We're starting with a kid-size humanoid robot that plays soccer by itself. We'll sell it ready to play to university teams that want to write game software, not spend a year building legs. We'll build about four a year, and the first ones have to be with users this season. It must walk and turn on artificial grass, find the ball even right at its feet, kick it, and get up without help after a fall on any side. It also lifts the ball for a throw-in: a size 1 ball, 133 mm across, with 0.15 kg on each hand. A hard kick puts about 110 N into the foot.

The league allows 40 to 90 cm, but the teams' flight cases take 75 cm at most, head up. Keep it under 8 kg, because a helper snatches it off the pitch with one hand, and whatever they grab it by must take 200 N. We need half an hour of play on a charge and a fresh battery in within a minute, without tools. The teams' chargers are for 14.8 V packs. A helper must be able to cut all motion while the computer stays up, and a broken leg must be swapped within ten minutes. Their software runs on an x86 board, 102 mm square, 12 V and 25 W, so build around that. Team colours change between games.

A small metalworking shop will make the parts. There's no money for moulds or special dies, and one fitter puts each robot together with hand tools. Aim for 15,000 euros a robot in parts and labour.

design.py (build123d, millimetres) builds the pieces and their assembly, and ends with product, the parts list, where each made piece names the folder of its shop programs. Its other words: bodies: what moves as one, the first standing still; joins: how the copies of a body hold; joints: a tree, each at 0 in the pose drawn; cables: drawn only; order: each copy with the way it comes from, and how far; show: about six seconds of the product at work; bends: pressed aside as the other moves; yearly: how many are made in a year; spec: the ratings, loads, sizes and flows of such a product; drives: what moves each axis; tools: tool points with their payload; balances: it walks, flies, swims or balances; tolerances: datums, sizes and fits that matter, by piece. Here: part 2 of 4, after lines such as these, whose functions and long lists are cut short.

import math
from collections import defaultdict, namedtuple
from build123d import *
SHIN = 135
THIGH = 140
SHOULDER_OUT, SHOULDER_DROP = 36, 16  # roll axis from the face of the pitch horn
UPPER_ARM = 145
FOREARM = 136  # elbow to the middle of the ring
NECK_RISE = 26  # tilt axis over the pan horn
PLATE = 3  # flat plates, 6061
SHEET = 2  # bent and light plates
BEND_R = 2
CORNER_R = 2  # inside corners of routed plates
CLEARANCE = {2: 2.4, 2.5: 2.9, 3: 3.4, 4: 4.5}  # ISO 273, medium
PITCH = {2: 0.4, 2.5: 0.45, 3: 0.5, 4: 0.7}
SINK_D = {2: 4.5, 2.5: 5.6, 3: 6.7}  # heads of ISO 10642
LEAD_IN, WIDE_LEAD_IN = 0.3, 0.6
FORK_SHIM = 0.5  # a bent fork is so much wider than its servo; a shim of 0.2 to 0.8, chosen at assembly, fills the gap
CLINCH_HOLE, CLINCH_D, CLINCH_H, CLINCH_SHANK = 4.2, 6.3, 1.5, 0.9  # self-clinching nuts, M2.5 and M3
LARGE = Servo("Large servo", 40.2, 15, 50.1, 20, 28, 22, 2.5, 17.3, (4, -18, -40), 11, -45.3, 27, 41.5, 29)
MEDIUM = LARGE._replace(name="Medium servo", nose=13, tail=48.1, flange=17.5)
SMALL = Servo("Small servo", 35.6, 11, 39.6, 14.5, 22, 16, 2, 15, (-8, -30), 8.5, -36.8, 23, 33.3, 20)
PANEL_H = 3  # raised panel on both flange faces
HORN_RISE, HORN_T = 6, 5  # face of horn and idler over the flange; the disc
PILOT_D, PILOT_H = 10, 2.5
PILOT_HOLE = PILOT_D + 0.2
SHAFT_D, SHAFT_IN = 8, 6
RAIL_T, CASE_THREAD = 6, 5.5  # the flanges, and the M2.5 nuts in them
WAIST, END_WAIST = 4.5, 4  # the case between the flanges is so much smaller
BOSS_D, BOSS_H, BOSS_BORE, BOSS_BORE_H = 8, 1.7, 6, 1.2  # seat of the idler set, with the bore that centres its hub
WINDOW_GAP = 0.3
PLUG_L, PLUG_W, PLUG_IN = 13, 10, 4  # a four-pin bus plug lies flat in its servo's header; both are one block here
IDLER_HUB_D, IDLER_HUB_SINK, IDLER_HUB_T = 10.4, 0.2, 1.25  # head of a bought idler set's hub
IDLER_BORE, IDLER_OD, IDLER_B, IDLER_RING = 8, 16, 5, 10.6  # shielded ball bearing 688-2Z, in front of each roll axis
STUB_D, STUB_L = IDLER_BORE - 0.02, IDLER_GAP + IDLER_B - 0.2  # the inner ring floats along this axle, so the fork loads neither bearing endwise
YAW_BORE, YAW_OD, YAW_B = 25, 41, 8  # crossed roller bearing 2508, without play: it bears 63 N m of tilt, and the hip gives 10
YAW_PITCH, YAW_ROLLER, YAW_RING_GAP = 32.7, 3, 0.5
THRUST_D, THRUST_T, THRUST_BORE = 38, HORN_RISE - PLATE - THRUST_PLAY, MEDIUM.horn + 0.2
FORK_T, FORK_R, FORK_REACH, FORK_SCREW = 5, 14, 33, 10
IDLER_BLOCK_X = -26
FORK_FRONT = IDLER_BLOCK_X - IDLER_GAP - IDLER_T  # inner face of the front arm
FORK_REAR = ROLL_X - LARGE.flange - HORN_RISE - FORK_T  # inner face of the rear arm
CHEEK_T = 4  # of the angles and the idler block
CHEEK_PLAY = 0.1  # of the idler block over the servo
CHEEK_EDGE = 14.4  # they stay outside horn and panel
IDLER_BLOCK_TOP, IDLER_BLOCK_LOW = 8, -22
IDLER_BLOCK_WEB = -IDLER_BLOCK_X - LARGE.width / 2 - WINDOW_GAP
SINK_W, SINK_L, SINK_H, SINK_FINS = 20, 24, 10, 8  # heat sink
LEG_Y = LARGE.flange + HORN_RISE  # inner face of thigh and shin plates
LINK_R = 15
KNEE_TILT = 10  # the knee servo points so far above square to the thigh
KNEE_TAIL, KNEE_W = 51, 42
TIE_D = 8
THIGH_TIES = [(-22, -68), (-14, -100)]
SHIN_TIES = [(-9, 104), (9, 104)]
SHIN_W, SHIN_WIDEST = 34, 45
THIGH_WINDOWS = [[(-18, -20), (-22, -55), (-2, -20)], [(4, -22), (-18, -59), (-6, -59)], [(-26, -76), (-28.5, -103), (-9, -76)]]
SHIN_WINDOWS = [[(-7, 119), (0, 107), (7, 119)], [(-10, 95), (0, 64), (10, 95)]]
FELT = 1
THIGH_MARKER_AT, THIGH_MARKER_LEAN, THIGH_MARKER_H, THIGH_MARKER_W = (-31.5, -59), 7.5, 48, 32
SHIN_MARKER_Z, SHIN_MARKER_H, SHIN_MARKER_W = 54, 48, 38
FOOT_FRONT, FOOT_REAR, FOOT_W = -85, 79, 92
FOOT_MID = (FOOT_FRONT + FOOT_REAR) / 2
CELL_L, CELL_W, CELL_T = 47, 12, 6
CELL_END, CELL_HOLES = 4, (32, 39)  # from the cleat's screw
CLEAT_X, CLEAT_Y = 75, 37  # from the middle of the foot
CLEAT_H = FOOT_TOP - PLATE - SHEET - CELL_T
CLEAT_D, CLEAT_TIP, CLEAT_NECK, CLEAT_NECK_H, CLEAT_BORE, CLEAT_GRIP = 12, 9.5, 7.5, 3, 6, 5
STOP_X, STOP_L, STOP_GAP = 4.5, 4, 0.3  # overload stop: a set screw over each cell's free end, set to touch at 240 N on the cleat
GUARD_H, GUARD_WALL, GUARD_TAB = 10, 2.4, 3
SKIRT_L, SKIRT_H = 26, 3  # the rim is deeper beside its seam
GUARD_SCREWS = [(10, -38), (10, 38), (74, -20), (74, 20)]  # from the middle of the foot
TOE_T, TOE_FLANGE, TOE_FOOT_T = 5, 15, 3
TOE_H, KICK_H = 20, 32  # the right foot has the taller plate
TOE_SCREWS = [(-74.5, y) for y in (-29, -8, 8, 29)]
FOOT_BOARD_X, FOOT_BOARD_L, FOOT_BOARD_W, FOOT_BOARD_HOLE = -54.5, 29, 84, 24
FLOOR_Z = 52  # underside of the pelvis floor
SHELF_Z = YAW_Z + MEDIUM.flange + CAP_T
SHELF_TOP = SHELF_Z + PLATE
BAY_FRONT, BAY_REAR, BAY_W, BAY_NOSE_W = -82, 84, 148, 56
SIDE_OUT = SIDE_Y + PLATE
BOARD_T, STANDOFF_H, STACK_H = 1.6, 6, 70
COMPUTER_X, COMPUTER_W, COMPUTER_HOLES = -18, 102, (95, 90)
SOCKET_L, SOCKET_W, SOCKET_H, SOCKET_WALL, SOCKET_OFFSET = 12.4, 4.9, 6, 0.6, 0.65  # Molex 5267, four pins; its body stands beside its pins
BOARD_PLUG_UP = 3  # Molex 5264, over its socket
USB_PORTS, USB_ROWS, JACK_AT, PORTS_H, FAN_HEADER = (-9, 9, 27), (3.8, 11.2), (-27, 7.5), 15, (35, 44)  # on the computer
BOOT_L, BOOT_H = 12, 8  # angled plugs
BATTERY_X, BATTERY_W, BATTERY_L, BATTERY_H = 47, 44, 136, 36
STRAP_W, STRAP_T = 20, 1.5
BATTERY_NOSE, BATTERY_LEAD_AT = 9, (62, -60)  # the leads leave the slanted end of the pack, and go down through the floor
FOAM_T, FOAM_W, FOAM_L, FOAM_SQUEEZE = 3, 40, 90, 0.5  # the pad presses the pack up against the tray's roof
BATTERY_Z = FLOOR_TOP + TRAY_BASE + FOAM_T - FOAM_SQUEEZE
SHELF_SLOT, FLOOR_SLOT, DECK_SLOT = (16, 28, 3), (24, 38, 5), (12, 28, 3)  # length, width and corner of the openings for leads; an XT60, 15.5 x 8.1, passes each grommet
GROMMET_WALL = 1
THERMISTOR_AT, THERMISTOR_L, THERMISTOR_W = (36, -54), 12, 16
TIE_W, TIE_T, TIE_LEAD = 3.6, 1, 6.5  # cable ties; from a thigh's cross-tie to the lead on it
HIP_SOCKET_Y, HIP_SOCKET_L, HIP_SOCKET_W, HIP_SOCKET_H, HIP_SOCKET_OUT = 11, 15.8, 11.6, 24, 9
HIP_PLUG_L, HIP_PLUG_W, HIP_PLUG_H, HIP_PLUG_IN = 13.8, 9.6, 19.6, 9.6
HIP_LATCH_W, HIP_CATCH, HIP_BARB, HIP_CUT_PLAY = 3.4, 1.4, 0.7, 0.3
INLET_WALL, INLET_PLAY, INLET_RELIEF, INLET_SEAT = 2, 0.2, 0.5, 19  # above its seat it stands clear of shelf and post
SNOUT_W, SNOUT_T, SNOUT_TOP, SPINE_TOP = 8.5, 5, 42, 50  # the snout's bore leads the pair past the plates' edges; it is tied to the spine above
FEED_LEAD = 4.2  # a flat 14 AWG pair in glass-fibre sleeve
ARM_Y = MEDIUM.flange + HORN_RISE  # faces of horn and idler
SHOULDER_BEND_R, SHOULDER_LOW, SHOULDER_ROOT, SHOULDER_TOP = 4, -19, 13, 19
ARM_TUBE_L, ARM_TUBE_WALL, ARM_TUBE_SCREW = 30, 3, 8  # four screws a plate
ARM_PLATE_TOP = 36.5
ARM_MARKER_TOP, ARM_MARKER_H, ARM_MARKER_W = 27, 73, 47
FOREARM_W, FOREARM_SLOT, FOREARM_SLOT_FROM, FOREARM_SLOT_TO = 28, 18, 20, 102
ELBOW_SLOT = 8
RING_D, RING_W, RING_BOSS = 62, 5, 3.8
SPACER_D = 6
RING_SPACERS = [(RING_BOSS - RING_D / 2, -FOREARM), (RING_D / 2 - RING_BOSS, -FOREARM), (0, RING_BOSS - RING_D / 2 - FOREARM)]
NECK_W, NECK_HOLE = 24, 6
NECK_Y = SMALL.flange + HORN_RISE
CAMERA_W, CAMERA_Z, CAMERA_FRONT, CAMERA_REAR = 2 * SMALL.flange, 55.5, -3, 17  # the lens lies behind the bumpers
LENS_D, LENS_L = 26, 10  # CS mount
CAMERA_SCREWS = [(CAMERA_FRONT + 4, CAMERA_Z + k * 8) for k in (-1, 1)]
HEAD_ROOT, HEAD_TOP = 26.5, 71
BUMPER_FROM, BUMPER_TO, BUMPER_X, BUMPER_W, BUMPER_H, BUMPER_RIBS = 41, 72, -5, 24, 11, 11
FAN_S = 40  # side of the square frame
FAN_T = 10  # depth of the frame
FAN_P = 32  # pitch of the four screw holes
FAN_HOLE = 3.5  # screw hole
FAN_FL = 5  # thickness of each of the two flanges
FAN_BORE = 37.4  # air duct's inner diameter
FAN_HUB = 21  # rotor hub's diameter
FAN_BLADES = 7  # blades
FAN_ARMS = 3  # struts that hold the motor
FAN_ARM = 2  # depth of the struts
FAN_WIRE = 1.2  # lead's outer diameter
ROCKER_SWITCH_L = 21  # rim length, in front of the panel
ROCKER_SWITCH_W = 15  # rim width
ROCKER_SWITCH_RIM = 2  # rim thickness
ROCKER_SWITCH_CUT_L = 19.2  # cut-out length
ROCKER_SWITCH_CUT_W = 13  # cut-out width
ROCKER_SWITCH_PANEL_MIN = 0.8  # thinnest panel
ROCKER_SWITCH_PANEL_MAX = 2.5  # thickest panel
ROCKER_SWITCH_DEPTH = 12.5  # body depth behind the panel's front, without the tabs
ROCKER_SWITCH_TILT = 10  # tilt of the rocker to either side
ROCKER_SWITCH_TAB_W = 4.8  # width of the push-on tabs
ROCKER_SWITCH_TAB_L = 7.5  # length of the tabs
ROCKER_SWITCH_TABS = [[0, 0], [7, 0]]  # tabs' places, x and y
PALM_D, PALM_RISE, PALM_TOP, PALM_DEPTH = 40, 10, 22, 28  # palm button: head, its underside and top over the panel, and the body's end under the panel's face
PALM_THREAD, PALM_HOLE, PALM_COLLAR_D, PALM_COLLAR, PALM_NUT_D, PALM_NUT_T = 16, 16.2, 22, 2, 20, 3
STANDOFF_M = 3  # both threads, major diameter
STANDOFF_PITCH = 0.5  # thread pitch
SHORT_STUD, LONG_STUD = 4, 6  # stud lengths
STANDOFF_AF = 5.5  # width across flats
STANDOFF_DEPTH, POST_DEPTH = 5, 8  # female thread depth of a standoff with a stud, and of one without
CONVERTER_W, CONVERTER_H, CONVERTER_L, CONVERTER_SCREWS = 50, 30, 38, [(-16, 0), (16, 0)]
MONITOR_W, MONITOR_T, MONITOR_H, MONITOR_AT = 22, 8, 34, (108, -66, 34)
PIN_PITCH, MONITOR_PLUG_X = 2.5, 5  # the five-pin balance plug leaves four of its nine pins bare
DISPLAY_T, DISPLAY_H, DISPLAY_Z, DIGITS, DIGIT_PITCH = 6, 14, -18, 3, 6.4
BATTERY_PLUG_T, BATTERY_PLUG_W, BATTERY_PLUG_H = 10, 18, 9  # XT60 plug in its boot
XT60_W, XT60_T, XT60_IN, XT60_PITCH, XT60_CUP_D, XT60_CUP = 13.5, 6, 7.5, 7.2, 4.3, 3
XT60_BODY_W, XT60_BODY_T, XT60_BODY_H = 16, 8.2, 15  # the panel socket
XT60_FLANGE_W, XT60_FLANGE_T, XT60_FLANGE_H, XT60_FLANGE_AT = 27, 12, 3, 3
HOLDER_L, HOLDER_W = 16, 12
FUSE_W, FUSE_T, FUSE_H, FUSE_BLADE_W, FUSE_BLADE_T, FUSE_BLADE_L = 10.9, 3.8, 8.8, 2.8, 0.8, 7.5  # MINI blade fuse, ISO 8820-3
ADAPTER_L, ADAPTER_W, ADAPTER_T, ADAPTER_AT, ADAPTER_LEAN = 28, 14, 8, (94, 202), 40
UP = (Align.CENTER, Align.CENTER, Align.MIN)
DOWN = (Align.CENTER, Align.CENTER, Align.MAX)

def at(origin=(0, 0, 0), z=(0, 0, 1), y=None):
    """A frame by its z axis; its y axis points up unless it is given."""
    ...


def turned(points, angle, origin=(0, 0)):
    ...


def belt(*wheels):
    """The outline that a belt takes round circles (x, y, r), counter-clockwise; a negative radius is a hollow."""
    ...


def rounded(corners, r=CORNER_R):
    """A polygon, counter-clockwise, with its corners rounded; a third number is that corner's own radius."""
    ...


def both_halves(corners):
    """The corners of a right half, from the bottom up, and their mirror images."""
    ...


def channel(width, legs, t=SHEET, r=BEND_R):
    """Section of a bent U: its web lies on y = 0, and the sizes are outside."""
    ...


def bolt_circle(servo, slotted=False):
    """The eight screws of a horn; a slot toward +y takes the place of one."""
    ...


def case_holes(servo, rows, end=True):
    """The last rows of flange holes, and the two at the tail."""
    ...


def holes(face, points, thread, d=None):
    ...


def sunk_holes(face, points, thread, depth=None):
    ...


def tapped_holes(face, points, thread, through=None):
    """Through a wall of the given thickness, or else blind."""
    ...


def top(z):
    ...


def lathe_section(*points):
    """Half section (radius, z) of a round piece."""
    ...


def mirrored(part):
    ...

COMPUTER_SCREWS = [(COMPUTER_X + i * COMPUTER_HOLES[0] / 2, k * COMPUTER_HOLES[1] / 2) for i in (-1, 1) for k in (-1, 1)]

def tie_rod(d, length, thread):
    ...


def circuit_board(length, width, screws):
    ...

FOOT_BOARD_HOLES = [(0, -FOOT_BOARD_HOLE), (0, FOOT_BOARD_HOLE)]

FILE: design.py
def make_idler_block():
    """Its front lies on z = 0, and its cheeks reach back round the pitch servo. Their holes have as much play as both joints of the angles together:
    the screws are drawn tight while a bridge or foot plate closes the fork and it is swung, which sets the axle in line with the roll horn."""
    depth, inner = -IDLER_BLOCK_X - CHEEK_EDGE, LARGE.flange + CHEEK_PLAY / 2
    height, middle = IDLER_BLOCK_TOP - IDLER_BLOCK_LOW, (IDLER_BLOCK_TOP + IDLER_BLOCK_LOW) / 2
    with BuildPart() as block:
        with Locations((0, middle, 0)):
            Box(2 * (LARGE.flange + CHEEK_T), height, depth, align=DOWN)
        with Locations((0, middle, -IDLER_BLOCK_WEB)):
            Box(2 * inner, height, depth, align=DOWN, mode=Mode.SUBTRACT)
        chamfer(block.edges().filter_by(Axis.Y).group_by(Axis.Z)[0].sort_by(Axis.X)[1:3], WIDE_LEAD_IN)
        Cylinder(STUB_D / 2, STUB_L, align=UP)  # axle of the 688 bearing
        chamfer(block.edges().group_by(Axis.Z)[-1], LEAD_IN)
        holes(at((0, 0, IDLER_BLOCK_X + LARGE.side), (1, 0, 0)), [(y, 0) for y in LARGE.rows[:2]], 2.5)
    return block.part


def on_knee_servo(points):
    return turned(points, -90 - KNEE_TILT, (0, -THIGH))


KNEE_SCREWS = on_knee_servo(case_holes(LARGE, 2))


def make_left_thigh_plate():
    """The hip axis is the origin, and the knee axis lies straight below it."""
    upper, lower, heel = on_knee_servo([(5 - KNEE_W / 2, 5 - KNEE_TAIL), (KNEE_W / 2 - 5, 5 - KNEE_TAIL), (LARGE.side, LARGE.rows[1])])
    with BuildPart() as plate:
        with BuildSketch():
            add(belt((0, 0, LINK_R), (-12, 1, 8), (-39, -107.5, -4), (*upper, 5), (*lower, 5), (*heel, KNEE_W / 2 - LARGE.side),
                     (0, -THIGH, -LINK_R - 1.5), (-12.5, -117, 7), (59, -68, -60)))
            Circle(PILOT_HOLE / 2, mode=Mode.SUBTRACT)
            for window in THIGH_WINDOWS:
                add(rounded(window), mode=Mode.SUBTRACT)
        extrude(amount=PLATE)
        sunk_holes(top(PLATE), bolt_circle(LARGE) + KNEE_SCREWS, 2.5)
        sunk_holes(top(PLATE), THIGH_TIES, 3)
    return plate.part


def make_right_thigh_plate():
    return mirrored(make_left_thigh_plate())


def make_knee_cheek():
    notch, start = LARGE.panel_w / 2 + WINDOW_GAP, LARGE.rows[1] + 3.5
    with BuildPart() as cheek:
        extrude(rounded(both_halves([(KNEE_W / 2, -KNEE_TAIL, 5), (KNEE_W / 2, start), (notch, start), (notch, -LARGE.panel_end - WINDOW_GAP, 3 + WINDOW_GAP)])), amount=HORN_RISE)
        holes(top(HORN_RISE), case_holes(LARGE, 2), 2.5)
    return cheek.part


def make_shin_plate():
    """The ankle axis is the origin, and the knee axis lies straight above it."""
    with BuildPart() as plate:
        with BuildSketch():
            add(belt((0, 0, LINK_R), (SHIN_W / 2 - LINK_R, SHIN_WIDEST, LINK_R), (0, SHIN, LINK_R), (LINK_R - SHIN_W / 2, SHIN_WIDEST, LINK_R)))
            with Locations((0, 0), (0, SHIN)):
                Circle(PILOT_HOLE / 2, mode=Mode.SUBTRACT)
            for window in SHIN_WINDOWS:
                add(rounded(window), mode=Mode.SUBTRACT)
        extrude(amount=PLATE)
        for y in (0, SHIN):
            sunk_holes(Pos(0, y, PLATE), bolt_circle(LARGE), 2.5)
        sunk_holes(top(PLATE), SHIN_TIES, 3)
    return plate.part


def make_leg_tie():
    return tie_rod(TIE_D, 2 * LEG_Y, 3)


def leg_marker(legs, height):
    """Its front lies on z = 0, and it wraps back over both plates."""
    with BuildPart() as marker:
        extrude(Plane.XZ * channel(2 * (LEG_Y + PLATE + FELT), legs, FELT), amount=height, dir=(0, 1, 0))
    return marker.part


def make_thigh_marker():
    return leg_marker(THIGH_MARKER_W, THIGH_MARKER_H)


def make_shin_marker():
    return leg_marker(SHIN_MARKER_W, SHIN_MARKER_H)


CELL_SCREWS = [(FOOT_MID + i * (CLEAT_X - x), k * CLEAT_Y) for i in (-1, 1) for k in (-1, 1) for x in CELL_HOLES]
STOP_SCREWS = [(FOOT_MID + i * (CLEAT_X - STOP_X), k * CLEAT_Y) for i in (-1, 1) for k in (-1, 1)]
ANKLE_SCREWS = [(x, k * FORK_SCREW) for x in (FORK_FRONT - FORK_T / 2, FORK_REAR + FORK_T / 2) for k in (-1, 0, 1)]


def make_foot_plate():
    with BuildPart() as plate:
        with BuildSketch():
            with Locations((FOOT_MID, 0)):
                RectangleRounded(FOOT_REAR - FOOT_FRONT, FOOT_W, CORNER_R)
            with Locations((FOOT_MID, 0)):  # for lightness and the cells' leads
                RectangleRounded(40, 44, 6, mode=Mode.SUBTRACT)
            with Locations((52, 0)):
                RectangleRounded(26, 44, 6, mode=Mode.SUBTRACT)
        extrude(amount=PLATE)
        sunk_holes(top(PLATE), CELL_SCREWS, 3)
        holes(top(PLATE), ANKLE_SCREWS, 2.5)
        tapped_holes(top(PLATE), TOE_SCREWS + STOP_SCREWS + [(FOOT_MID + k * x, y) for x, y in GUARD_SCREWS for k in (-1, 1)] + turned(FOOT_BOARD_HOLES, 0, (FOOT_BOARD_X, 0)), 3, PLATE)
    return plate.part


def make_foot_guard():
    """One half of the rim under a foot plate, which it touches at z = 0."""
    length, half = (FOOT_REAR - FOOT_FRONT) / 2, FOOT_W / 2
    inside, seam = half - GUARD_WALL, 0.2
    with BuildPart() as guard:
        extrude(rounded([(seam, -half, 0), (length, -half), (length, half), (seam, half, 0), (seam, inside, 0),
                         (length - GUARD_WALL, inside, 0), (length - GUARD_WALL, -inside, 0), (seam, -inside, 0)]), amount=GUARD_H)
        with Locations(*[(seam, k * (half - GUARD_WALL / 2), GUARD_H) for k in (-1, 1)]):
            Box(SKIRT_L, GUARD_WALL, SKIRT_H, align=(Align.MIN, Align.CENTER, Align.MIN))
        with BuildSketch():  # tabs
            with Locations(*GUARD_SCREWS):
                RectangleRounded(13, 13, CORNER_R)
        extrude(amount=GUARD_TAB)
        holes(top(GUARD_TAB), GUARD_SCREWS, 3)
    return guard.part


def toe_plate(height):
    """Its underside lies on z = 0, and x is as on the foot."""
    with BuildPart() as toe:
        side = [(0, 0), (TOE_FLANGE, 0), (TOE_FLANGE, TOE_FOOT_T), (TOE_T, TOE_FOOT_T), (TOE_T, height), (TOE_T / 2, height), (0, height - TOE_T)]
        extrude(Plane.XZ * Pos(FOOT_FRONT, 0) * rounded(side, 0), amount=FOOT_W / 2, both=True)
        for y in (-43, -21, 21, 43):  # gussets
            extrude(Plane.XZ.offset(y) * Pos(FOOT_FRONT, 0) * rounded([(TOE_T, TOE_FOOT_T), (TOE_FLANGE, TOE_FOOT_T), (TOE_T, height - TOE_T)], 0), amount=1.5, both=True)
        holes(top(TOE_FOOT_T), TOE_SCREWS, 3)
        holes(top(TOE_FOOT_T), STOP_SCREWS[:2], 3)  # a key reaches the overload stops
        with Locations(*[(FOOT_MID - x, y) for x, y in GUARD_SCREWS[2:]]):  # room for the tips of the guard's screws
            Cylinder(CLEARANCE[4] / 2, 1, align=UP, mode=Mode.SUBTRACT)
    return toe.part


def make_toe_plate():
    return toe_plate(TOE_H)


def make_kick_plate():
    return toe_plate(KICK_H)


def make_cell_spacer():
    with BuildPart() as spacer:
        with BuildSketch():
            with Locations((sum(CELL_HOLES) / 2, 0)):
                RectangleRounded(CELL_HOLES[1] - CELL_HOLES[0] + 2 * CELL_END, CELL_W, 1)
        extrude(amount=SHEET)
        holes(top(SHEET), [(x, 0) for x in CELL_HOLES], 3)
    return spacer.part


def make_cleat():
    """Its tip stands on z = 0."""
    shoulder, bore, hole = CLEAT_H - CLEAT_NECK_H, CLEAT_BORE / 2, CLEARANCE[3] / 2
    with BuildPart() as cleat:
        revolve(lathe_section((bore, 0), (CLEAT_TIP / 2, 0), (CLEAT_D / 2, shoulder), (CLEAT_NECK / 2, shoulder), (CLEAT_NECK / 2, CLEAT_H),
                              (hole, CLEAT_H), (hole, CLEAT_H - CLEAT_GRIP), (bore, CLEAT_H - CLEAT_GRIP)), Axis.Z)
    return cleat.part


# ================================================================ Arms
def make_thrust_ring():
    with BuildPart() as ring:
        with BuildSketch():
            Circle(THRUST_D / 2)
            Circle(THRUST_BORE / 2, mode=Mode.SUBTRACT)
        extrude(amount=THRUST_T)
    return ring.part


def make_shoulder_fork():
    """Its back bears on the pitch horn at z = 0, and y is up."""
    half, root = ARM_Y + FORK_SHIM / 2 + PLATE, PLATE + SHOULDER_BEND_R
    axis = (SHOULDER_OUT, -SHOULDER_DROP)
    side = Plane((0, 0, 0), (0, 0, 1), (-1, 0, 0))
    with BuildPart() as fork:
        extrude(Plane.XZ * channel(2 * half, SHOULDER_OUT + 2 * FORK_R, PLATE, SHOULDER_BEND_R), amount=2 * SHOULDER_OUT, both=True)
        with BuildSketch(side):
            add(belt((0, SHOULDER_LOW, 0), (root, SHOULDER_LOW, 0), (*axis, LINK_R), (root, SHOULDER_ROOT, 0), (0, SHOULDER_ROOT, 0)))
            with Locations((axis[0] + LINK_R, axis[1])):  # the horn's pilot slides in along this slot
                SlotCenterToCenter(2 * LINK_R, PILOT_HOLE, mode=Mode.SUBTRACT)
            with Locations(*turned(bolt_circle(MEDIUM, True), -90, axis)):
                Circle(CLEARANCE[2.5] / 2, mode=Mode.SUBTRACT)
        extrude(amount=half, both=True, mode=Mode.INTERSECT)
        extrude(rounded(both_halves([(half - root, SHOULDER_ROOT, 0), (half - root - 6, SHOULDER_TOP)])), amount=PLATE)
        with Locations((0, 0, PLATE)):
            Hole(PILOT_HOLE / 2)
        holes(top(PLATE), bolt_circle(MEDIUM), 2.5)
    return fork.part


ARM_TUBE_SQUARE = [(i * ARM_TUBE_SCREW, k * ARM_TUBE_SCREW) for i in (-1, 1) for k in (-1, 1)]
ARM_TUBE_SCREWS = turned(ARM_TUBE_SQUARE, 0, (0, -UPPER_ARM / 2))


def make_upper_arm_plate():
    notch, half = MEDIUM.panel_w / 2 + WINDOW_GAP, MEDIUM.width / 2
    with BuildPart() as plate:
        extrude(rounded(both_halves([(ARM_TUBE_SCREW + 5, -(UPPER_ARM + ARM_TUBE_L) / 2), (half, -MEDIUM.tail), (half, -ARM_PLATE_TOP, 1), (notch, -ARM_PLATE_TOP, 1),
                                     (notch, -MEDIUM.panel_end - WINDOW_GAP, 3 + WINDOW_GAP)])), amount=SHEET)
        holes(top(SHEET), case_holes(MEDIUM, 1) + ARM_TUBE_SCREWS, 2.5)
    return plate.part


def make_upper_arm_tube():
    width = 2 * MEDIUM.flange
    with BuildPart() as tube:
        with BuildSketch():
            Rectangle(width, width)
            Rectangle(width - 2 * ARM_TUBE_WALL, width - 2 * ARM_TUBE_WALL, mode=Mode.SUBTRACT)
        extrude(amount=ARM_TUBE_L / 2, both=True)
        for x, y in ((1, 0), (0, 1), (-1, 0), (0, -1)):
            tapped_holes(at((x * width / 2, y * width / 2, 0), (x, y, 0)), ARM_TUBE_SQUARE, 2.5, ARM_TUBE_WALL)
    return tube.part


def make_arm_marker():
    """A sleeve along y. Its outer side lies on z = 0, and its seam faces the torso."""
    depth = MEDIUM.width + 2 * FELT
    with BuildPart() as marker:
        with BuildSketch(Plane.XZ):
            with Locations((0, depth / 2)):
                RectangleRounded(ARM_MARKER_W, depth, BEND_R + FELT)
                RectangleRounded(ARM_MARKER_W - 2 * FELT, depth - 2 * FELT, BEND_R, mode=Mode.SUBTRACT)
            with Locations((0, depth)):
                Rectangle(1, 4 * FELT, mode=Mode.SUBTRACT)
        extrude(amount=ARM_MARKER_H)
    return marker.part


def ring_opening():
    with BuildSketch() as opening:
        Circle(RING_D / 2 - RING_W)
        with Locations(*[(x, y + FOREARM) for x, y in RING_SPACERS]):
            Circle(RING_BOSS, mode=Mode.SUBTRACT)
        fillet(opening.vertices(), 4)
    return opening.sketch


def make_forearm_plate():
    """The elbow axis is the origin, and the ring hangs below it."""
    with BuildPart() as plate:
        with BuildSketch() as outline:
            add(belt((0, 0, LINK_R), (-FOREARM_W / 2, -FOREARM, 0), (FOREARM_W / 2, -FOREARM, 0)))
            with Locations((0, -FOREARM)):
                Circle(RING_D / 2)
            fillet(outline.vertices().filter_by_position(Axis.Y, -FOREARM + 10, -10), 5)
            with Locations((0, -FOREARM)):  # the ring is wider where the spacers stand
                add(ring_opening(), mode=Mode.SUBTRACT)
            add(rounded(both_halves([(FOREARM_SLOT / 2, -FOREARM_SLOT_TO, 8), (FOREARM_SLOT / 2, -FOREARM_SLOT_FROM)])), mode=Mode.SUBTRACT)
            Circle(PILOT_HOLE / 2, mode=Mode.SUBTRACT)
            with Locations((0, LINK_R)):
                SlotCenterToCenter(2 * LINK_R, ELBOW_SLOT, rotation=90, mode=Mode.SUBTRACT)
        extrude(amount=PLATE)
        sunk_holes(top(PLATE), bolt_circle(MEDIUM, True) + RING_SPACERS, 2.5)
    return plate.part


def make_forearm_spacer():
    return tie_rod(SPACER_D, 2 * ARM_Y, 2.5)


# ================================================================ Neck and head
def make_neck_fork():
    """It stands on the pan horn at z = 0, and the tilt axis runs along y."""
    half = NECK_Y + FORK_SHIM / 2 + SHEET
    with BuildPart() as fork:
        extrude(Plane.YZ * channel(2 * half, NECK_RISE + NECK_W), amount=NECK_W / 2, both=True)
        extrude(Plane.XZ * belt((-NECK_W / 2, 0, 0), (NECK_W / 2, 0, 0), (0, NECK_RISE, NECK_W / 2)), amount=half, both=True, mode=Mode.INTERSECT)
        for face in (top(SHEET), at((0, -half, NECK_RISE), (0, -1, 0)), at((0, half, NECK_RISE), (0, 1, 0))):
            sunk_holes(face, bolt_circle(SMALL), 2, SHEET)
            with Locations(face):
                Hole(NECK_HOLE / 2, SHEET)
    return fork.part


HEAD_SCREWS = turned(case_holes(SMALL, 1), 180)


def head_root():
    """The forked end by which a plate or bumper lies on the tilt servo's flange, from left to right."""
    half, notch, end = SMALL.width / 2 + 0.7, SMALL.panel_w / 2 + WINDOW_GAP, SMALL.panel_end + WINDOW_GAP
    return [(-half, HEAD_ROOT), (-notch, HEAD_ROOT, 1), (-notch, end, 3 + WINDOW_GAP), (notch, end, 3 + WINDOW_GAP), (notch, HEAD_ROOT, 1), (half, HEAD_ROOT)]


def make_camera_plate():
    root = head_root()
    with BuildPart() as plate:
        with BuildSketch():
            add(rounded(root + [(root[-1][0], 38), (25, 48, 4), (13, HEAD_TOP), (-13, HEAD_TOP), (root[0][0], 40)]))
            with Locations((18, 47)):
                SlotOverall(7, 3.4, mode=Mode.SUBTRACT)
        extrude(amount=SHEET)
        holes(top(SHEET), HEAD_SCREWS + CAMERA_SCREWS, 2.5)
    return plate.part


def make_left_head_bumper():
    root = head_root()
    with BuildPart() as bumper:
        extrude(rounded(root + [(root[-1][0], 38), (BUMPER_X + BUMPER_W / 2, BUMPER_FROM + 2), (BUMPER_X - BUMPER_W / 2, BUMPER_FROM + 2), (root[0][0], 38)]), amount=SHEET)
        with BuildSketch(Plane.XZ.offset(-BUMPER_FROM)):
            with Locations((BUMPER_X, BUMPER_H - BUMPER_W / 2 + 1)):
                Circle(BUMPER_W / 2 - 0.6)
                with PolarLocations(BUMPER_W / 2 - 0.9, BUMPER_RIBS, 15, 150, endpoint=True):
                    Circle(0.9)
            split(bisect_by=Plane.XZ, keep=Keep.BOTTOM)
        extrude(amount=BUMPER_FROM - BUMPER_TO)
        holes(top(SHEET), HEAD_SCREWS, 2.5)
        with Locations(*CAMERA_SCREWS):  # room for the camera's screws
            Cylinder(3, 2, align=UP, mode=Mode.SUBTRACT)
    return bumper.part


def make_right_head_bumper():
    return mirrored(make_left_head_bumper())


# ================================================================ Bought units
def plug_outline(length=PLUG_L, width=PLUG_W):
    """Two cut corners key the plug."""
    x, y = length / 2, width / 2
    return rounded([(-x, -y), (x, -y), (x, y - 1.5), (x - 1.5, y), (1.5 - x, y), (-x, y - 1.5)], 0)


def socket_place(servo, side):
    return at((side * (servo.width / 2 - WAIST), -servo.socket, 0), (side, 0, 0))


def servo_case(s):
    """The output's axis is z, with the horn on top; the tail points to -y."""
    half, inner = s.width / 2, s.flange - RAIL_T
    with BuildPart() as case:
        extrude(rounded(both_halves([(7, END_WAIST - s.tail, 0), (7, -s.tail, 1), (half - 4, -s.tail, 2), (half, 4 - s.tail, 2), (half, s.nose, 6)])), amount=s.flange, both=True)
        with BuildSketch():  # the waist between the two flanges
            with Locations((0, 8 - s.socket)):
                Rectangle(s.width, s.tail, align=(Align.CENTER, Align.MAX))
            RectangleRounded(s.width - 2 * WAIST, 2 * (s.tail - END_WAIST), 2, mode=Mode.SUBTRACT)
        extrude(amount=inner, both=True, mode=Mode.SUBTRACT)
        with BuildSketch(Plane.XY.offset(3 - inner), Plane.XY.offset(inner - 3)):  # seams between the three shells
            with Locations((0, (s.nose - s.socket) / 2 + 4)):
                Rectangle(s.width, s.nose + s.socket - 8)
            with Locations((0, s.nose - 0.4)):
                RectangleRounded(s.width - 0.8, 2 * s.tail, 5.6, align=(Align.CENTER, Align.MAX), mode=Mode.SUBTRACT)
        extrude(amount=0.25, both=True, mode=Mode.SUBTRACT)
        with BuildSketch():  # raised panels
            with Locations((0, -s.panel_end)):
                RectangleRounded(s.panel_w, s.panel_end - 5, 3, align=(Align.CENTER, Align.MIN))
        extrude(amount=s.flange + PANEL_H, both=True)
        for k in (-1, 1):
            with Locations(at((0, 0, k * s.flange), (0, 0, k))):
                Cylinder(s.horn / 2 + 0.5, PANEL_H, align=UP, mode=Mode.SUBTRACT)
                with Locations((0, -0.72 * s.panel_end, PANEL_H)):  # field for the type label
                    Box(0.7 * s.panel_w, 7, 0.3, align=DOWN, mode=Mode.SUBTRACT)
                with Locations(*case_holes(s, len(s.rows))):
                    Cylinder(2.5 / 2, CASE_THREAD, align=DOWN, mode=Mode.SUBTRACT)
                with Locations(*[(x, y, 1.5 - CASE_THREAD) for x in (-half, half) for y in s.rows]):  # mouths of the nuts' pockets
                    Box(1, 5, 2.2, mode=Mode.SUBTRACT)
            extrude(socket_place(s, k) * plug_outline(), amount=-PLUG_IN, mode=Mode.SUBTRACT)
        with Locations(at((0, END_WAIST - s.tail, 0), (0, -1, 0))), GridLocations(9, 3.4, 2, round(inner / 2)):  # vents
            Box(5, 1.6, 1, align=DOWN, mode=Mode.SUBTRACT)
        with Locations((0, 0, s.flange)):
            Cylinder(SHAFT_D / 2 + 0.025, SHAFT_IN + 0.1, align=DOWN, mode=Mode.SUBTRACT)
        with Locations(at((0, 0, -s.flange - BOSS_H), (0, 0, -1))):
            Cylinder(BOSS_D / 2, BOSS_H, align=DOWN)
            Cylinder(BOSS_BORE / 2, BOSS_BORE_H, align=DOWN, mode=Mode.SUBTRACT)
            Cylinder(3 / 2, CASE_THREAD + 1, align=DOWN, mode=Mode.SUBTRACT)
    return case.part


def servo_threads(s):
    threads = [{"male": False, "d": 2.5, "pitch": PITCH[2.5], "from": [x, y, k * s.flange], "to": [x, y, k * (s.flange - CASE_THREAD)]} for x, y in case_holes(s, len(s.rows)) for k in (-1, 1)]
    return threads + [{"male": False, "d": 3, "pitch": PITCH[3], "from": [0, 0, BOSS_BORE_H - s.flange - BOSS_H], "to": [0, 0, CASE_THREAD + 1 - s.flange - BOSS_H]}]

def servo_horn(s):
    """Output shaft and horn; the horn's face lies on z = 0."""
    pilot = PILOT_H if s.horn > SMALL.horn else 0
    with BuildPart() as horn:
        Cylinder(s.horn / 2, HORN_T, align=DOWN)
        chamfer(horn.edges().group_by(Axis.Z)[-1], WIDE_LEAD_IN)
        Cylinder(SHAFT_D / 2, HORN_RISE + SHAFT_IN, align=DOWN)
        if pilot:
            Cylinder(PILOT_D / 2, pilot, align=UP)
            chamfer(horn.edges().group_by(Axis.Z)[-1], LEAD_IN)
        with BuildSketch(Plane.XY.offset(pilot)):  # the centre screw's socket
            RegularPolygon(1.25, 6, major_radius=False)
        extrude(amount=-1.5, mode=Mode.SUBTRACT)
        with Locations((0, -s.circle / 3)):  # index dot
            Hole(0.7, 0.4)
        tapped_holes(top(0), bolt_circle(s), s.thread, HORN_T)
    return horn.part


def horn_threads(s):
    return [{"male": False, "d": s.thread, "pitch": PITCH[s.thread], "from": [x, y, 0], "to": [x, y, -HORN_T]} for x, y in bolt_circle(s)]


def idler_set_disc(s):
    with BuildPart() as disc:
        Cylinder(s.horn / 2, HORN_T, align=DOWN)
        chamfer(disc.edges().group_by(Axis.Z)[-1], WIDE_LEAD_IN)
        CounterBoreHole(BOSS_D / 2 + 0.025, IDLER_HUB_D / 2 + 0.3, IDLER_HUB_SINK + IDLER_HUB_T + 0.05)
        tapped_holes(top(0), bolt_circle(s), s.thread, HORN_T)
    return disc.part


def make_tilt_idler_disc():
    return idler_set_disc(SMALL)


def make_servo_idler_disc():
    return idler_set_disc(LARGE)


def make_servo_idler_hub():
    """Cap and shielded bearing of an idler set; its spigot enters the boss on the servo's back."""
    seat, spigot, under = BOSS_H - HORN_RISE, BOSS_BORE / 2, -IDLER_HUB_SINK - IDLER_HUB_T
    tip = seat - BOSS_BORE_H + 0.2
    with BuildPart() as hub:
        revolve(lathe_section((0, tip), (spigot, tip), (spigot, seat), (BOSS_D / 2, seat), (BOSS_D / 2, under), (IDLER_HUB_D / 2, under), (IDLER_HUB_D / 2, -IDLER_HUB_SINK), (0, -IDLER_HUB_SINK)), Axis.Z)
        holes(top(0), [(0, 0)], 3)
    return hub.part


def make_tilt_idler_hub():
    with BuildPart() as hub:
        add(make_servo_idler_hub())
        sunk_holes(top(-IDLER_HUB_SINK), [(0, 0)], 3)
    return hub.part


def make_bus_plug():
    with BuildPart() as plug:
        extrude(plug_outline(), amount=WAIST)
        extrude(plug_outline(), amount=-PLUG_IN)
        with Locations((0, -PLUG_W / 2, WAIST)), GridLocations(2.5, 0, 4, 1):  # windows over the contacts' barbs
            Box(1.4, 5, 0.6, align=DOWN, mode=Mode.SUBTRACT)
    return plug.part


def make_bus_socket():
    with BuildPart() as socket:
        Box(SOCKET_L, SOCKET_W, SOCKET_H, align=UP)
        extrude(top(SOCKET_H) * plug_outline(SOCKET_L - 2 * SOCKET_WALL, SOCKET_W - 2 * SOCKET_WALL), amount=-PLUG_IN, mode=Mode.SUBTRACT)
    return socket.part


def make_board_plug():
    with BuildPart() as plug:
        extrude(top(-PLUG_IN) * plug_outline(SOCKET_L - 2 * SOCKET_WALL, SOCKET_W - 2 * SOCKET_WALL), amount=PLUG_IN + BOARD_PLUG_UP)
    return plug.part


def make_usb_plug():
    """Type A, angled; it enters its port along -z."""
    with BuildPart() as plug:
        Box(16, BOOT_H, BOOT_L, align=UP)
        Box(12, 4.5, 12, align=DOWN)
    return plug.part


def make_barrel_plug():
    """5.5 x 2.5, angled; it enters its jack along -z."""
    with BuildPart() as plug:
        Box(BOOT_H, BOOT_H, BOOT_L, align=UP)
        Cylinder(5.5 / 2, 10, align=DOWN)
    return plug.part


def clinch_nut(thread):
    with BuildPart() as nut:
        Cylinder(CLINCH_D / 2, CLINCH_H, align=UP)
        Cylinder(CLINCH_HOLE / 2, CLINCH_SHANK, align=DOWN)
        Hole(thread / 2)
    return nut.part


def grommet(opening, plate):
    """It lines an opening in a plate that stands on z = 0."""
    length, width, corner = opening
    with BuildPart() as lining:
        for z, grow, height, mode in ((0, 0, plate, Mode.ADD), (-GROMMET_WALL, GROMMET_WALL, GROMMET_WALL, Mode.ADD), (plate, GROMMET_WALL, GROMMET_WALL, Mode.ADD),
                                      (-GROMMET_WALL, -GROMMET_WALL, plate + 2 * GROMMET_WALL, Mode.SUBTRACT)):
            with BuildSketch(Plane.XY.offset(z)):
                RectangleRounded(length + 2 * grow, width + 2 * grow, corner + grow)
            extrude(amount=height, mode=mode)
    return lining.part


def make_shelf_grommet():
    return grommet(SHELF_SLOT, PLATE)


def make_floor_grommet():
    return grommet(FLOOR_SLOT, PLATE)


def make_deck_grommet():
    return grommet(DECK_SLOT, SHEET)


def band(wheels, width, thickness):
    """A closed band round circles (x, y, r)."""
    with BuildPart() as loop:
        extrude(belt(*[(x, y, r + thickness) for x, y, r in wheels]), amount=width / 2, both=True)
        extrude(belt(*wheels), amount=width / 2, both=True, mode=Mode.SUBTRACT)
    return loop.part


def make_cable_tie():
    return band([(0, 0, TIE_D / 2), (0, TIE_LEAD, TIE_LEAD - TIE_D / 2)], TIE_W, TIE_T)


def make_feed_tie():
    """Round the inlet's spine, whose inner face is y = 0, and the pair that lies on it."""
    w, r = SNOUT_W / 2, FEED_LEAD / 2
    return band([(r - w, -r, r), (w - r, -r, r), (w, INLET_WALL, 0), (-w, INLET_WALL, 0)], TIE_W, TIE_T)


def yaw_ring(seat, side):
    """side: 1 for the outer ring, -1 for the inner. The row of rollers is one ridge on the inner ring."""
    edge, middle, half = (YAW_PITCH + side * YAW_RING_GAP) / 2, YAW_B / 2, YAW_ROLLER / math.sqrt(2)
    with BuildPart() as ring:
        revolve(lathe_section((edge, 0), (seat / 2, 0), (seat / 2, YAW_B), (edge, YAW_B), (edge, middle + half), (max(edge, YAW_PITCH / 2) + half, middle), (edge, middle - half)), Axis.Z)
        chamfer(ring.edges().filter_by(GeomType.CIRCLE).filter_by(lambda rim: math.isclose(rim.radius, seat / 2)), 0.4)
    return ring.part


def make_yaw_bearing_outer_ring():
    return yaw_ring(YAW_OD, 1)


def make_yaw_bearing_inner_ring():
    return yaw_ring(YAW_BORE, -1)


def plain_ring(inner, outer, width):
    with BuildPart() as ring:
        Cylinder(outer / 2, width, align=UP)
        Hole(inner / 2)
    return ring.part


def make_idler_bearing_inner_ring():  # its balls are left out
    return plain_ring(IDLER_BORE, IDLER_RING, IDLER_B)


def make_idler_bearing_outer_ring():
    return plain_ring(IDLER_RING + 0.1, IDLER_OD, IDLER_B)


def make_hip_heat_sink():
    with BuildPart() as sink:
        Box(SINK_L, SINK_W, 1.5, align=UP)
        with GridLocations(0, (SINK_W - 1) / (SINK_FINS - 1), 1, SINK_FINS):
            Box(SINK_L, 1, SINK_H, align=UP)
    return sink.part


def make_load_cell():
    """Its top lies on z = 0; the cleat's screw is at the origin."""
    with BuildPart() as cell:
        with Locations((-CELL_END, 0, 0)):
            Box(CELL_L, CELL_W, CELL_T, align=(Align.MIN, Align.CENTER, Align.MAX))
        with BuildSketch(Plane.XZ):  # the two hinges under the gauges
            with Locations((CELL_HOLES[0] / 2, -CELL_T / 2)):
                Rectangle(10, 2)
                with GridLocations(10, 0, 2, 1):
                    Circle(2)
        extrude(amount=CELL_W, both=True, mode=Mode.SUBTRACT)
        tapped_holes(top(0), [(x, 0) for x in (0, *CELL_HOLES)], 3, CELL_T)
    return cell.part


def make_camera():
    with BuildPart() as camera:
        with BuildSketch(Plane.YZ.offset(CAMERA_FRONT)):
            with Locations((0, CAMERA_Z)):
                RectangleRounded(CAMERA_W, CAMERA_W, 2)
        extrude(amount=CAMERA_REAR - CAMERA_FRONT)
        with Locations((CAMERA_REAR, 0, CAMERA_Z - 6)):  # locking USB socket
            Box(6, 14, 6)
        for k in (-1, 1):
            for x, z in CAMERA_SCREWS:
                tapped_holes(at((x, k * CAMERA_W / 2, z), (0, k, 0)), [(0, 0)], 2.5, CASE_THREAD)
    return camera.part


def make_camera_lens():
    r = LENS_D / 2
    with BuildPart() as lens:
        revolve(lathe_section((0, 0), (r, 0), (r, 3), (r - 1, 3), (r - 1, 4.5), (r, 4.5), (r, LENS_L), (r - 1.5, LENS_L), (r - 4, LENS_L - 3), (0, LENS_L - 3)), Axis.Z)
    return lens.part


def make_camera_glass():
    with BuildPart() as glass:
        with BuildSketch(Plane.XZ):
            with BuildLine():
                Polyline((0, 2.5), (0, 0), (LENS_D / 2 - 4.5, 0))
                RadiusArc((LENS_D / 2 - 4.5, 0), (0, 2.5), -16)
            make_face()
        revolve(axis=Axis.Z)
    return glass.part


def make_computer_board():
    with BuildPart() as board:
        add(circuit_board(COMPUTER_W, COMPUTER_W, [(x - COMPUTER_X, y) for x, y in COMPUTER_SCREWS]))
        with Locations((-12, 0, 0)):  # memory
            Box(32, 68, 4, align=DOWN)
        with Locations((24, 0, 0)):  # solid-state drive
            Box(22, 80, 3, align=DOWN)
        with Locations((*FAN_HEADER, BOARD_T)):
            Box(7.5, 5, 5, align=UP)
    return board.part


def make_computer_cooler():
    with BuildPart() as cooler:
        with BuildSketch():
            with Locations((-8, 0)):
                RectangleRounded(62, 76, 6)
        extrude(amount=16)
        with Locations((-8, -10, 16)):  # the blower's inlet
            Cylinder(18, 5, align=DOWN, mode=Mode.SUBTRACT)
            Cylinder(9, 5, align=DOWN)
        with Locations((-8, 38, 9)), GridLocations(3, 0, 15, 1):  # fins
            Box(1.8, 36, 14, mode=Mode.SUBTRACT)
    return cooler.part


def make_computer_ports():
    with BuildPart() as ports:
        with Locations((COMPUTER_W / 2 - 9, 0, 0)):
            Box(18, 72, PORTS_H, align=UP)
        with Locations(*[at((COMPUTER_W / 2, y, z), (1, 0, 0)) for y in USB_PORTS for z in USB_ROWS]):  # USB type A
            Box(12, 4.5, 12, align=DOWN, mode=Mode.SUBTRACT)
        with Locations(at((COMPUTER_W / 2, *JACK_AT), (1, 0, 0))):  # 12 V jack, 5.5 x 2.5
            Cylinder(5.5 / 2, 10, align=DOWN, mode=Mode.SUBTRACT)
    return ports.part


def make_battery():
    with BuildPart() as pack:
        Box(BATTERY_W, BATTERY_L, BATTERY_H, align=UP)
        chamfer(pack.edges().filter_by(Axis.X).group_by(Axis.Z)[0].sort_by(Axis.Y)[0], BATTERY_NOSE)
        fillet(pack.edges(), 2)
    return pack.part


def make_pack_thermistor():
    """A film sensor on a foam pad, which hangs from the shelf at z = 0 through the tray's roof; the pack slides in under its ramp, and squeezes it."""
    gap, half = SHELF_Z - BATTERY_Z - BATTERY_H + FOAM_SQUEEZE, THERMISTOR_W / 2
    with BuildPart() as pad:
        extrude(Plane.YZ * rounded([(-half, 0), (-half, -gap), (0, -gap), (half, 0)], 0), amount=THERMISTOR_L / 2, both=True)
    return pad.part


def make_battery_strap():
    """It closes the bay's right end: through a slot in floor and shelf, and round their edges to an overlap outside. x = 0 is the side plate's face."""
    edge = BAY_W / 2 - SIDE_OUT
    return band([(PLATE, FLOOR_Z, 0), (edge, FLOOR_Z, 0), (edge, SHELF_TOP, 0), (PLATE, SHELF_TOP, 0)], STRAP_W, STRAP_T)


def make_battery_plug():
    """It enters its socket along -z."""
    with BuildPart() as plug:
        Box(BATTERY_PLUG_W, BATTERY_PLUG_T, BATTERY_PLUG_H, align=UP)
        fillet(plug.edges().filter_by_position(Axis.Z, 1, BATTERY_PLUG_H), 3)
        extrude(plug_outline(XT60_W, XT60_T), amount=-XT60_IN)
    return plug.part


def make_battery_socket():
    """Its mouth lies on z = 0."""
    with BuildPart() as socket:
        Box(XT60_BODY_W, XT60_BODY_T, XT60_BODY_H, align=DOWN)
        with BuildSketch(Plane.XY.offset(-XT60_FLANGE_AT)):
            RectangleRounded(XT60_FLANGE_W, XT60_FLANGE_T, 3)
        extrude(amount=-XT60_FLANGE_H)
        with Locations((0, 0, -XT60_BODY_H)), GridLocations(XT60_PITCH, 0, 2, 1):  # solder cups, under heat-shrink
            Cylinder(XT60_CUP_D / 2, XT60_CUP, align=DOWN)
        extrude(plug_outline(XT60_W, XT60_T), amount=-XT60_IN, mode=Mode.SUBTRACT)
    return socket.part


def fuse_blades(mode):
    with GridLocations(FUSE_W - FUSE_BLADE_W, 0, 2, 1):
        Box(FUSE_BLADE_W, FUSE_BLADE_T, FUSE_BLADE_L, align=DOWN, mode=mode)


def make_fuse_holder():
    with BuildPart() as holder:
        Box(HOLDER_W, XT60_BODY_T, HOLDER_L, align=DOWN)
        fuse_blades(Mode.SUBTRACT)
    return holder.part


def make_main_fuse():
    with BuildPart() as fuse:
        Box(FUSE_W, FUSE_T, FUSE_H, align=UP)
        fuse_blades(Mode.ADD)
    return fuse.part


def make_hip_socket():
    """Its mouth lies on z = 0. Its flange bears on top of the plate, and a barb at each end catches under it."""
    end = HIP_SOCKET_L / 2
    with BuildPart() as socket:
        Box(HIP_SOCKET_L, HIP_SOCKET_W, HIP_SOCKET_H, align=DOWN)
        with Locations((0, 0, -HIP_SOCKET_OUT - SHEET)):
            Box(HIP_SOCKET_L + 5, HIP_SOCKET_W / 2, 1.5, align=DOWN)
        extrude(Plane.XZ * rounded(both_halves([(end + HIP_BARB, -HIP_SOCKET_OUT), (end, -HIP_SOCKET_OUT / 2)]), 0), amount=HIP_LATCH_W / 2, both=True)
        extrude(Plane.YZ * Pos(HIP_SOCKET_W / 2, 0) * rounded([(0, -4), (HIP_CATCH, -4), (0, -1)], 0), amount=HIP_LATCH_W / 2, both=True)  # the latch's catch
        extrude(plug_outline(HIP_PLUG_L, HIP_PLUG_W), amount=-HIP_PLUG_IN, mode=Mode.SUBTRACT)
    return socket.part


def make_hip_plug():
    """It enters its socket along -z. The hook of its thumb latch is left out."""
    side, arm = HIP_PLUG_W / 2, HIP_SOCKET_W / 2 + HIP_CATCH + 0.1
    with BuildPart() as plug:
        extrude(top(-HIP_PLUG_IN) * plug_outline(HIP_PLUG_L, HIP_PLUG_W), amount=HIP_PLUG_H)
        extrude(Plane.YZ * rounded([(side, 2), (arm, 2), (arm, -5), (arm + 1, -5), (arm + 1, 9), (arm, 9), (arm, 3), (side, 3)], 0), amount=HIP_LATCH_W / 2, both=True)
    return plug.part


def make_battery_monitor():
    """It hangs from its plug at the origin, and its display faces -y."""
    with BuildPart() as monitor:
        with Locations((0, 0, -8)):
            Box(MONITOR_W, MONITOR_T, MONITOR_H - 6, align=DOWN)
        with Locations((-5, 0, -MONITOR_H), (5, 0, -MONITOR_H)):  # buzzers
            Cylinder(4.5, MONITOR_T, rotation=(90, 0, 0))
    return monitor.part


def make_monitor_display():
    with BuildPart() as display:
        with Locations(at((0, -MONITOR_T / 2 - DISPLAY_T, DISPLAY_Z), (0, -1, 0))):
            Box(MONITOR_W, DISPLAY_H, DISPLAY_T, align=DOWN)
            with GridLocations(DIGIT_PITCH, 0, DIGITS, 1):  # a window for each digit
                Box(DIGIT_PITCH - 1, DISPLAY_H - 4, 0.4, align=DOWN, mode=Mode.SUBTRACT)
    return display.part


def make_monitor_plug():
    with BuildPart() as plug:
        with Locations((MONITOR_PLUG_X, 0, 0)):
            Box(5 * PIN_PITCH, 5, 8, align=DOWN)
        with Locations((0, 0, -8)):
            Box(MONITOR_W, PIN_PITCH, 1, align=UP)
            with GridLocations(PIN_PITCH, 0, 9, 1):
                Box(0.6, 0.6, 6, align=UP)
    return plug.part


def make_wireless_adapter():
    with BuildPart() as adapter:
        Box(ADAPTER_L, ADAPTER_W, ADAPTER_T, align=UP)
        chamfer(adapter.edges().group_by(Axis.Z)[-1], 1.5)
        with Locations((-ADAPTER_L / 2 - 6, 0, ADAPTER_T / 2)):  # boot of its lead
            Box(12, 9, 6)
    return adapter.part


def make_fan_frame():
    with BuildPart() as frame:
        with BuildSketch(Plane.XY, Plane.XY.offset(FAN_T - FAN_FL)):
            RectangleRounded(FAN_S, FAN_S, (FAN_S - FAN_P) * 0.42)
        extrude(amount=FAN_FL)
        with Locations((0, 0, FAN_T / 2)):
            Cylinder(FAN_S / 2 - 0.2, FAN_T)
            Cylinder(FAN_BORE / 2, FAN_T, mode=Mode.SUBTRACT)
        with Locations((0, 0, FAN_ARM / 2)):
            Cylinder(FAN_HUB / 2, FAN_ARM)  # motor's base, with the circuit board inside
        reach = (FAN_BORE + 1 - FAN_HUB) / 2 + 1
        for k in range(FAN_ARMS):
            with Locations(Location((0, 0, 0), (0, 0, 360 / FAN_ARMS * k - 90)) * Location((FAN_HUB / 2 - 1 + reach / 2, 0, FAN_ARM / 2))):
                Box(reach, 2 * FAN_WIRE + 1.4, FAN_ARM)
        with Locations(*[(x, y, FAN_T / 2) for x in (-FAN_P / 2, FAN_P / 2) for y in (-FAN_P / 2, FAN_P / 2)]):
            Cylinder(FAN_HOLE / 2, FAN_T, mode=Mode.SUBTRACT)
        with Locations((0, -FAN_HUB / 2 + 1 - FAN_S / 2, FAN_WIRE / 2)):
            Box(2 * FAN_WIRE + 0.1, FAN_S, FAN_WIRE + 0.1, mode=Mode.SUBTRACT)  # the leads' channel, out through the flange
    return frame.part


def make_fan_rotor():
    low, high = FAN_ARM + 0.4, FAN_T - 0.5
    tall, tip = high - low - 0.8, FAN_BORE / 2 - 0.012 * FAN_S - 0.1
    with BuildPart() as blade:
        for r, lean in ((FAN_HUB / 2 - 0.6, 48), (tip + 2, 28)):
            c, s = math.cos(math.radians(lean)), math.sin(math.radians(lean))
            half = tall / s / 2 * 0.94
            with BuildSketch(Plane((r, 0, (low + high) / 2), (0, c, s), (1, 0, 0))):
                with BuildLine():
                    ThreePointArc((-half, 0), (0, half * 0.14 + 0.5 + FAN_S / 150), (half, 0))
                    ThreePointArc((half, 0), (0, half * 0.14), (-half, 0))
                make_face()
        loft()
        with Locations((0, 0, (low + high) / 2)):
            Cylinder(tip, high - low, mode=Mode.INTERSECT)
    with BuildPart() as rotor:
        with Locations((0, 0, (low + high) / 2)):
            Cylinder(FAN_HUB / 2, high - low)
        fillet(rotor.edges().group_by(Axis.Z)[-1], FAN_HUB * 0.04)
        for k in range(FAN_BLADES):
            add(blade.part.rotate(Axis.Z, 360 / FAN_BLADES * k))
    return rotor.part


def make_fan_leads():
    start, end = -FAN_HUB / 2 + 0.9, -FAN_S / 2 - 12  # the first 12 mm of about 300
    with BuildPart() as leads:
        with Locations(*[Location((x, (start + end) / 2, FAN_WIRE / 2), (90, 0, 0)) for x in (-FAN_WIRE / 2, FAN_WIRE / 2)]):
            Cylinder(FAN_WIRE / 2 - 0.02, start - end)
    return leads.part


def make_rocker_switch_housing():
    with BuildPart() as housing:
        with Locations((0, 0, ROCKER_SWITCH_RIM / 2)):
            Box(ROCKER_SWITCH_L, ROCKER_SWITCH_W, ROCKER_SWITCH_RIM)
        fillet(housing.edges().filter_by(Axis.Z), 1)
        chamfer(housing.faces().sort_by(Axis.Z)[-1].edges(), 0.5)
        with Locations((0, 0, -ROCKER_SWITCH_DEPTH / 2)):
            Box(ROCKER_SWITCH_CUT_L - 0.3, ROCKER_SWITCH_CUT_W - 0.3, ROCKER_SWITCH_DEPTH)
        with BuildSketch(Plane.XZ):  # snap wedges at both ends; their slopes take every panel thickness
            end = ROCKER_SWITCH_CUT_L / 2 - 0.2
            Polygon((end, -ROCKER_SWITCH_PANEL_MIN), (end + 0.75, -ROCKER_SWITCH_PANEL_MAX - 0.4), (end, -ROCKER_SWITCH_DEPTH * 0.65), align=None)
            mirror(about=Plane.YZ)
        extrude(amount=ROCKER_SWITCH_CUT_W * 0.22, both=True)
        with Locations((0, 0, -2.5 - ROCKER_SWITCH_L / 10)):  # well for the rocker
            Box(ROCKER_SWITCH_CUT_L - 2.3, ROCKER_SWITCH_CUT_W - 1.7, ROCKER_SWITCH_L, align=(Align.CENTER, Align.CENTER, Align.MIN), mode=Mode.SUBTRACT)
        with Locations(Location((0, 0, ROCKER_SWITCH_RIM / 2), (90, 0, 0))):
            Cylinder(0.65, ROCKER_SWITCH_CUT_W - 0.8, mode=Mode.SUBTRACT)  # the rocker's pivots snap in here
        with Locations(*[(x, y, -ROCKER_SWITCH_DEPTH - ROCKER_SWITCH_TAB_L / 2) for x, y in ROCKER_SWITCH_TABS]):
            Box(0.8, ROCKER_SWITCH_TAB_W, ROCKER_SWITCH_TAB_L)
        with Locations(*[Location((x, y, -ROCKER_SWITCH_DEPTH - ROCKER_SWITCH_TAB_L * 0.6), (0, 90, 0)) for x, y in ROCKER_SWITCH_TABS]):
            Cylinder(ROCKER_SWITCH_TAB_W / 7, 2, mode=Mode.SUBTRACT)
    return housing.part


def make_rocker_switch_rocker():
    r, slope = ROCKER_SWITCH_CUT_L / 2 - 1.3, math.tan(math.radians(ROCKER_SWITCH_TILT))
    top = ROCKER_SWITCH_RIM / 2 + 0.3  # height of the V's bottom above the pivot
    with BuildPart() as level:
        with BuildSketch(Plane.XZ):
            Circle(r)
            Polygon((0, top), (r, top + r * slope), (r, -2), (-r, -2), (-r, top + r * slope), align=None, mode=Mode.INTERSECT)
        extrude(amount=ROCKER_SWITCH_CUT_W / 2 - 1, both=True)
        with Locations(Location((0, 0, 0), (90, 0, 0))):
            Cylinder(0.6, ROCKER_SWITCH_CUT_W - 0.9)
        with BuildSketch(Plane(Location((0.55 * r, 0, top + 0.55 * r * slope), (0, -ROCKER_SWITCH_TILT, 0)))):
            Rectangle(r * 0.4, 0.6)  # I: on
        extrude(amount=-0.2, mode=Mode.SUBTRACT)
        with BuildSketch(Plane(Location((-0.55 * r, 0, top + 0.55 * r * slope), (0, ROCKER_SWITCH_TILT, 0)))):
            Circle(r * 0.2)  # O: off
            Circle(r * 0.2 - 0.5, mode=Mode.SUBTRACT)
        extrude(amount=-0.2, mode=Mode.SUBTRACT)
    with BuildPart() as rocker:
        with Locations(Location((0, 0, ROCKER_SWITCH_RIM / 2), (0, -ROCKER_SWITCH_TILT, 0))):
            add(level.part)
    return rocker.part


def make_palm_button_housing():
    """The panel's face lies on z = 0."""
    r, collar = PALM_THREAD / 2, PALM_COLLAR_D / 2
    with BuildPart() as housing:
        revolve(lathe_section((0, -PALM_DEPTH), (r, -PALM_DEPTH), (r, 0), (collar, 0), (collar, PALM_COLLAR), (r - 1, PALM_COLLAR), (r - 1, PALM_RISE), (0, PALM_RISE)), Axis.Z)
    return housing.part


def make_palm_button_head():
    """It stands released; its stroke is left out."""
    r = PALM_D / 2
    with BuildPart() as head:
        revolve(lathe_section((0, PALM_RISE), (r, PALM_RISE), (r, PALM_TOP - 5), (r - 5, PALM_TOP), (0, PALM_TOP)), Axis.Z)
    return head.part


def make_palm_button_nut():
    return plain_ring(PALM_THREAD, PALM_NUT_D, PALM_NUT_T)


def hexagon_bar(length):
    with BuildPart() as bar:
        Cylinder(0.59 * STANDOFF_AF, length, align=UP)
        chamfer(bar.edges().filter_by(GeomType.CIRCLE), 0.08 * STANDOFF_AF)  # turned ends, which cut the hexagon's corners
        with BuildSketch():
            RegularPolygon(STANDOFF_AF / 2, 6, major_radius=False, rotation=30)
        extrude(amount=length, mode=Mode.INTERSECT)
    return bar.part


def female_standoff(length):
    with BuildPart() as post:
        add(hexagon_bar(length))
        for face in (top(length), at(z=(0, 0, -1))):
            tapped_holes(face, [(0, 0)], STANDOFF_M, POST_DEPTH)
    return post.part


def female_threads(length):
    spans = [(0, length)] if length <= 2 * POST_DEPTH else [(0, POST_DEPTH), (length, length - POST_DEPTH)]
    return [{"male": False, "d": STANDOFF_M, "pitch": STANDOFF_PITCH, "from": [0, 0, start], "to": [0, 0, end]} for start, end in spans]


def standoff(length, stud):
    with BuildPart() as post:
        add(hexagon_bar(length))
        with Locations((0, 0, length)):
            Cylinder(STANDOFF_M / 2, STANDOFF_DEPTH, align=DOWN, mode=Mode.SUBTRACT)  # female thread, at its major diameter
        Cylinder(STANDOFF_M / 2 - 0.65 * STANDOFF_PITCH, 1.5 * STANDOFF_PITCH, align=DOWN)  # undercut
        with Locations((0, 0, -1.5 * STANDOFF_PITCH)):
            Cylinder(STANDOFF_M / 2, stud - 1.5 * STANDOFF_PITCH, align=DOWN)  # stud
        chamfer(post.edges().group_by(Axis.Z)[0], 0.6 * STANDOFF_PITCH)
    return post.part


def standoff_threads(length, stud):
    return [{"male": True, "d": STANDOFF_M, "pitch": STANDOFF_PITCH, "from": [0, 0, -1.5 * STANDOFF_PITCH], "to": [0, 0, -stud]},
            {"male": False, "d": STANDOFF_M, "pitch": STANDOFF_PITCH, "from": [0, 0, length], "to": [0, 0, length - STANDOFF_DEPTH]}]


def make_converter():
    """Its foot lies on z = 0, and y is up."""
    with BuildPart() as converter:
        Box(CONVERTER_W, CONVERTER_H, CONVERTER_L, align=UP)
        fillet(converter.edges().filter_by(Axis.Z), 3)
        tapped_holes(at(z=(0, 0, -1)), CONVERTER_SCREWS, 3, CASE_THREAD)
    return converter.part


def screw(standard, d, length):
    """The origin is under the head, or on the top of a countersunk one; the shank points to -z."""
    r, tip = d / 2, 0.12 * d
    if standard == "ISO10642":
        head, key = [(r, r - SINK_D[d] / 2), (SINK_D[d] / 2, 0), (0, 0)], {2: 1.3, 2.5: 1.5, 3: 2}[d]
    elif standard == "ISO7380":
        wide, high, key = {2.5: (2.35, 1.4, 1.5), 3: (2.85, 1.65, 2), 4: (3.8, 2.2, 2.5)}[d]
        head = [(r, 0), (wide, 0), (wide, 0.15 * high), (0.8 * wide, 0.65 * high), (0.5 * wide, high), (0, high)]
    else:
        wide, key = {2.5: (2.25, 2), 3: (2.75, 2.5)}[d]
        head = [(r, 0), (wide, 0), (wide, 0.9 * d), (wide - 0.1 * d, d), (0, d)]
    with BuildPart() as piece:
        revolve(lathe_section((0, -length), (r - tip, -length), (r, tip - length), *head), Axis.Z)
        with BuildSketch(Plane.XY.offset(head[-1][1])):
            RegularPolygon(key / 2, 6, major_radius=False)
        extrude(amount=-0.35 * d, mode=Mode.SUBTRACT)
    return piece.part


def make_stop_screw():
    """Set screw; its top lies on z = 0."""
    with BuildPart() as piece:
        Cylinder(3 / 2, STOP_L, align=DOWN)
        chamfer(piece.edges().group_by(Axis.Z)[0], 0.36)
        with BuildSketch():
            RegularPolygon(1.5 / 2, 6, major_radius=False)
        extrude(amount=-1.5, mode=Mode.SUBTRACT)
    return piece.part


def make_large_servo_case():
    return servo_case(LARGE)


def make_medium_servo_case():
    return servo_case(MEDIUM)


def make_small_servo_case():
    return servo_case(SMALL)


def make_large_servo_horn():
    return servo_horn(LARGE)


def make_medium_servo_horn():
    return servo_horn(MEDIUM)


def make_small_servo_horn():
    return servo_horn(SMALL)


def make_short_standoff():
    return standoff(STANDOFF_H, SHORT_STUD)


def make_long_standoff():
    return standoff(STACK_H, LONG_STUD)
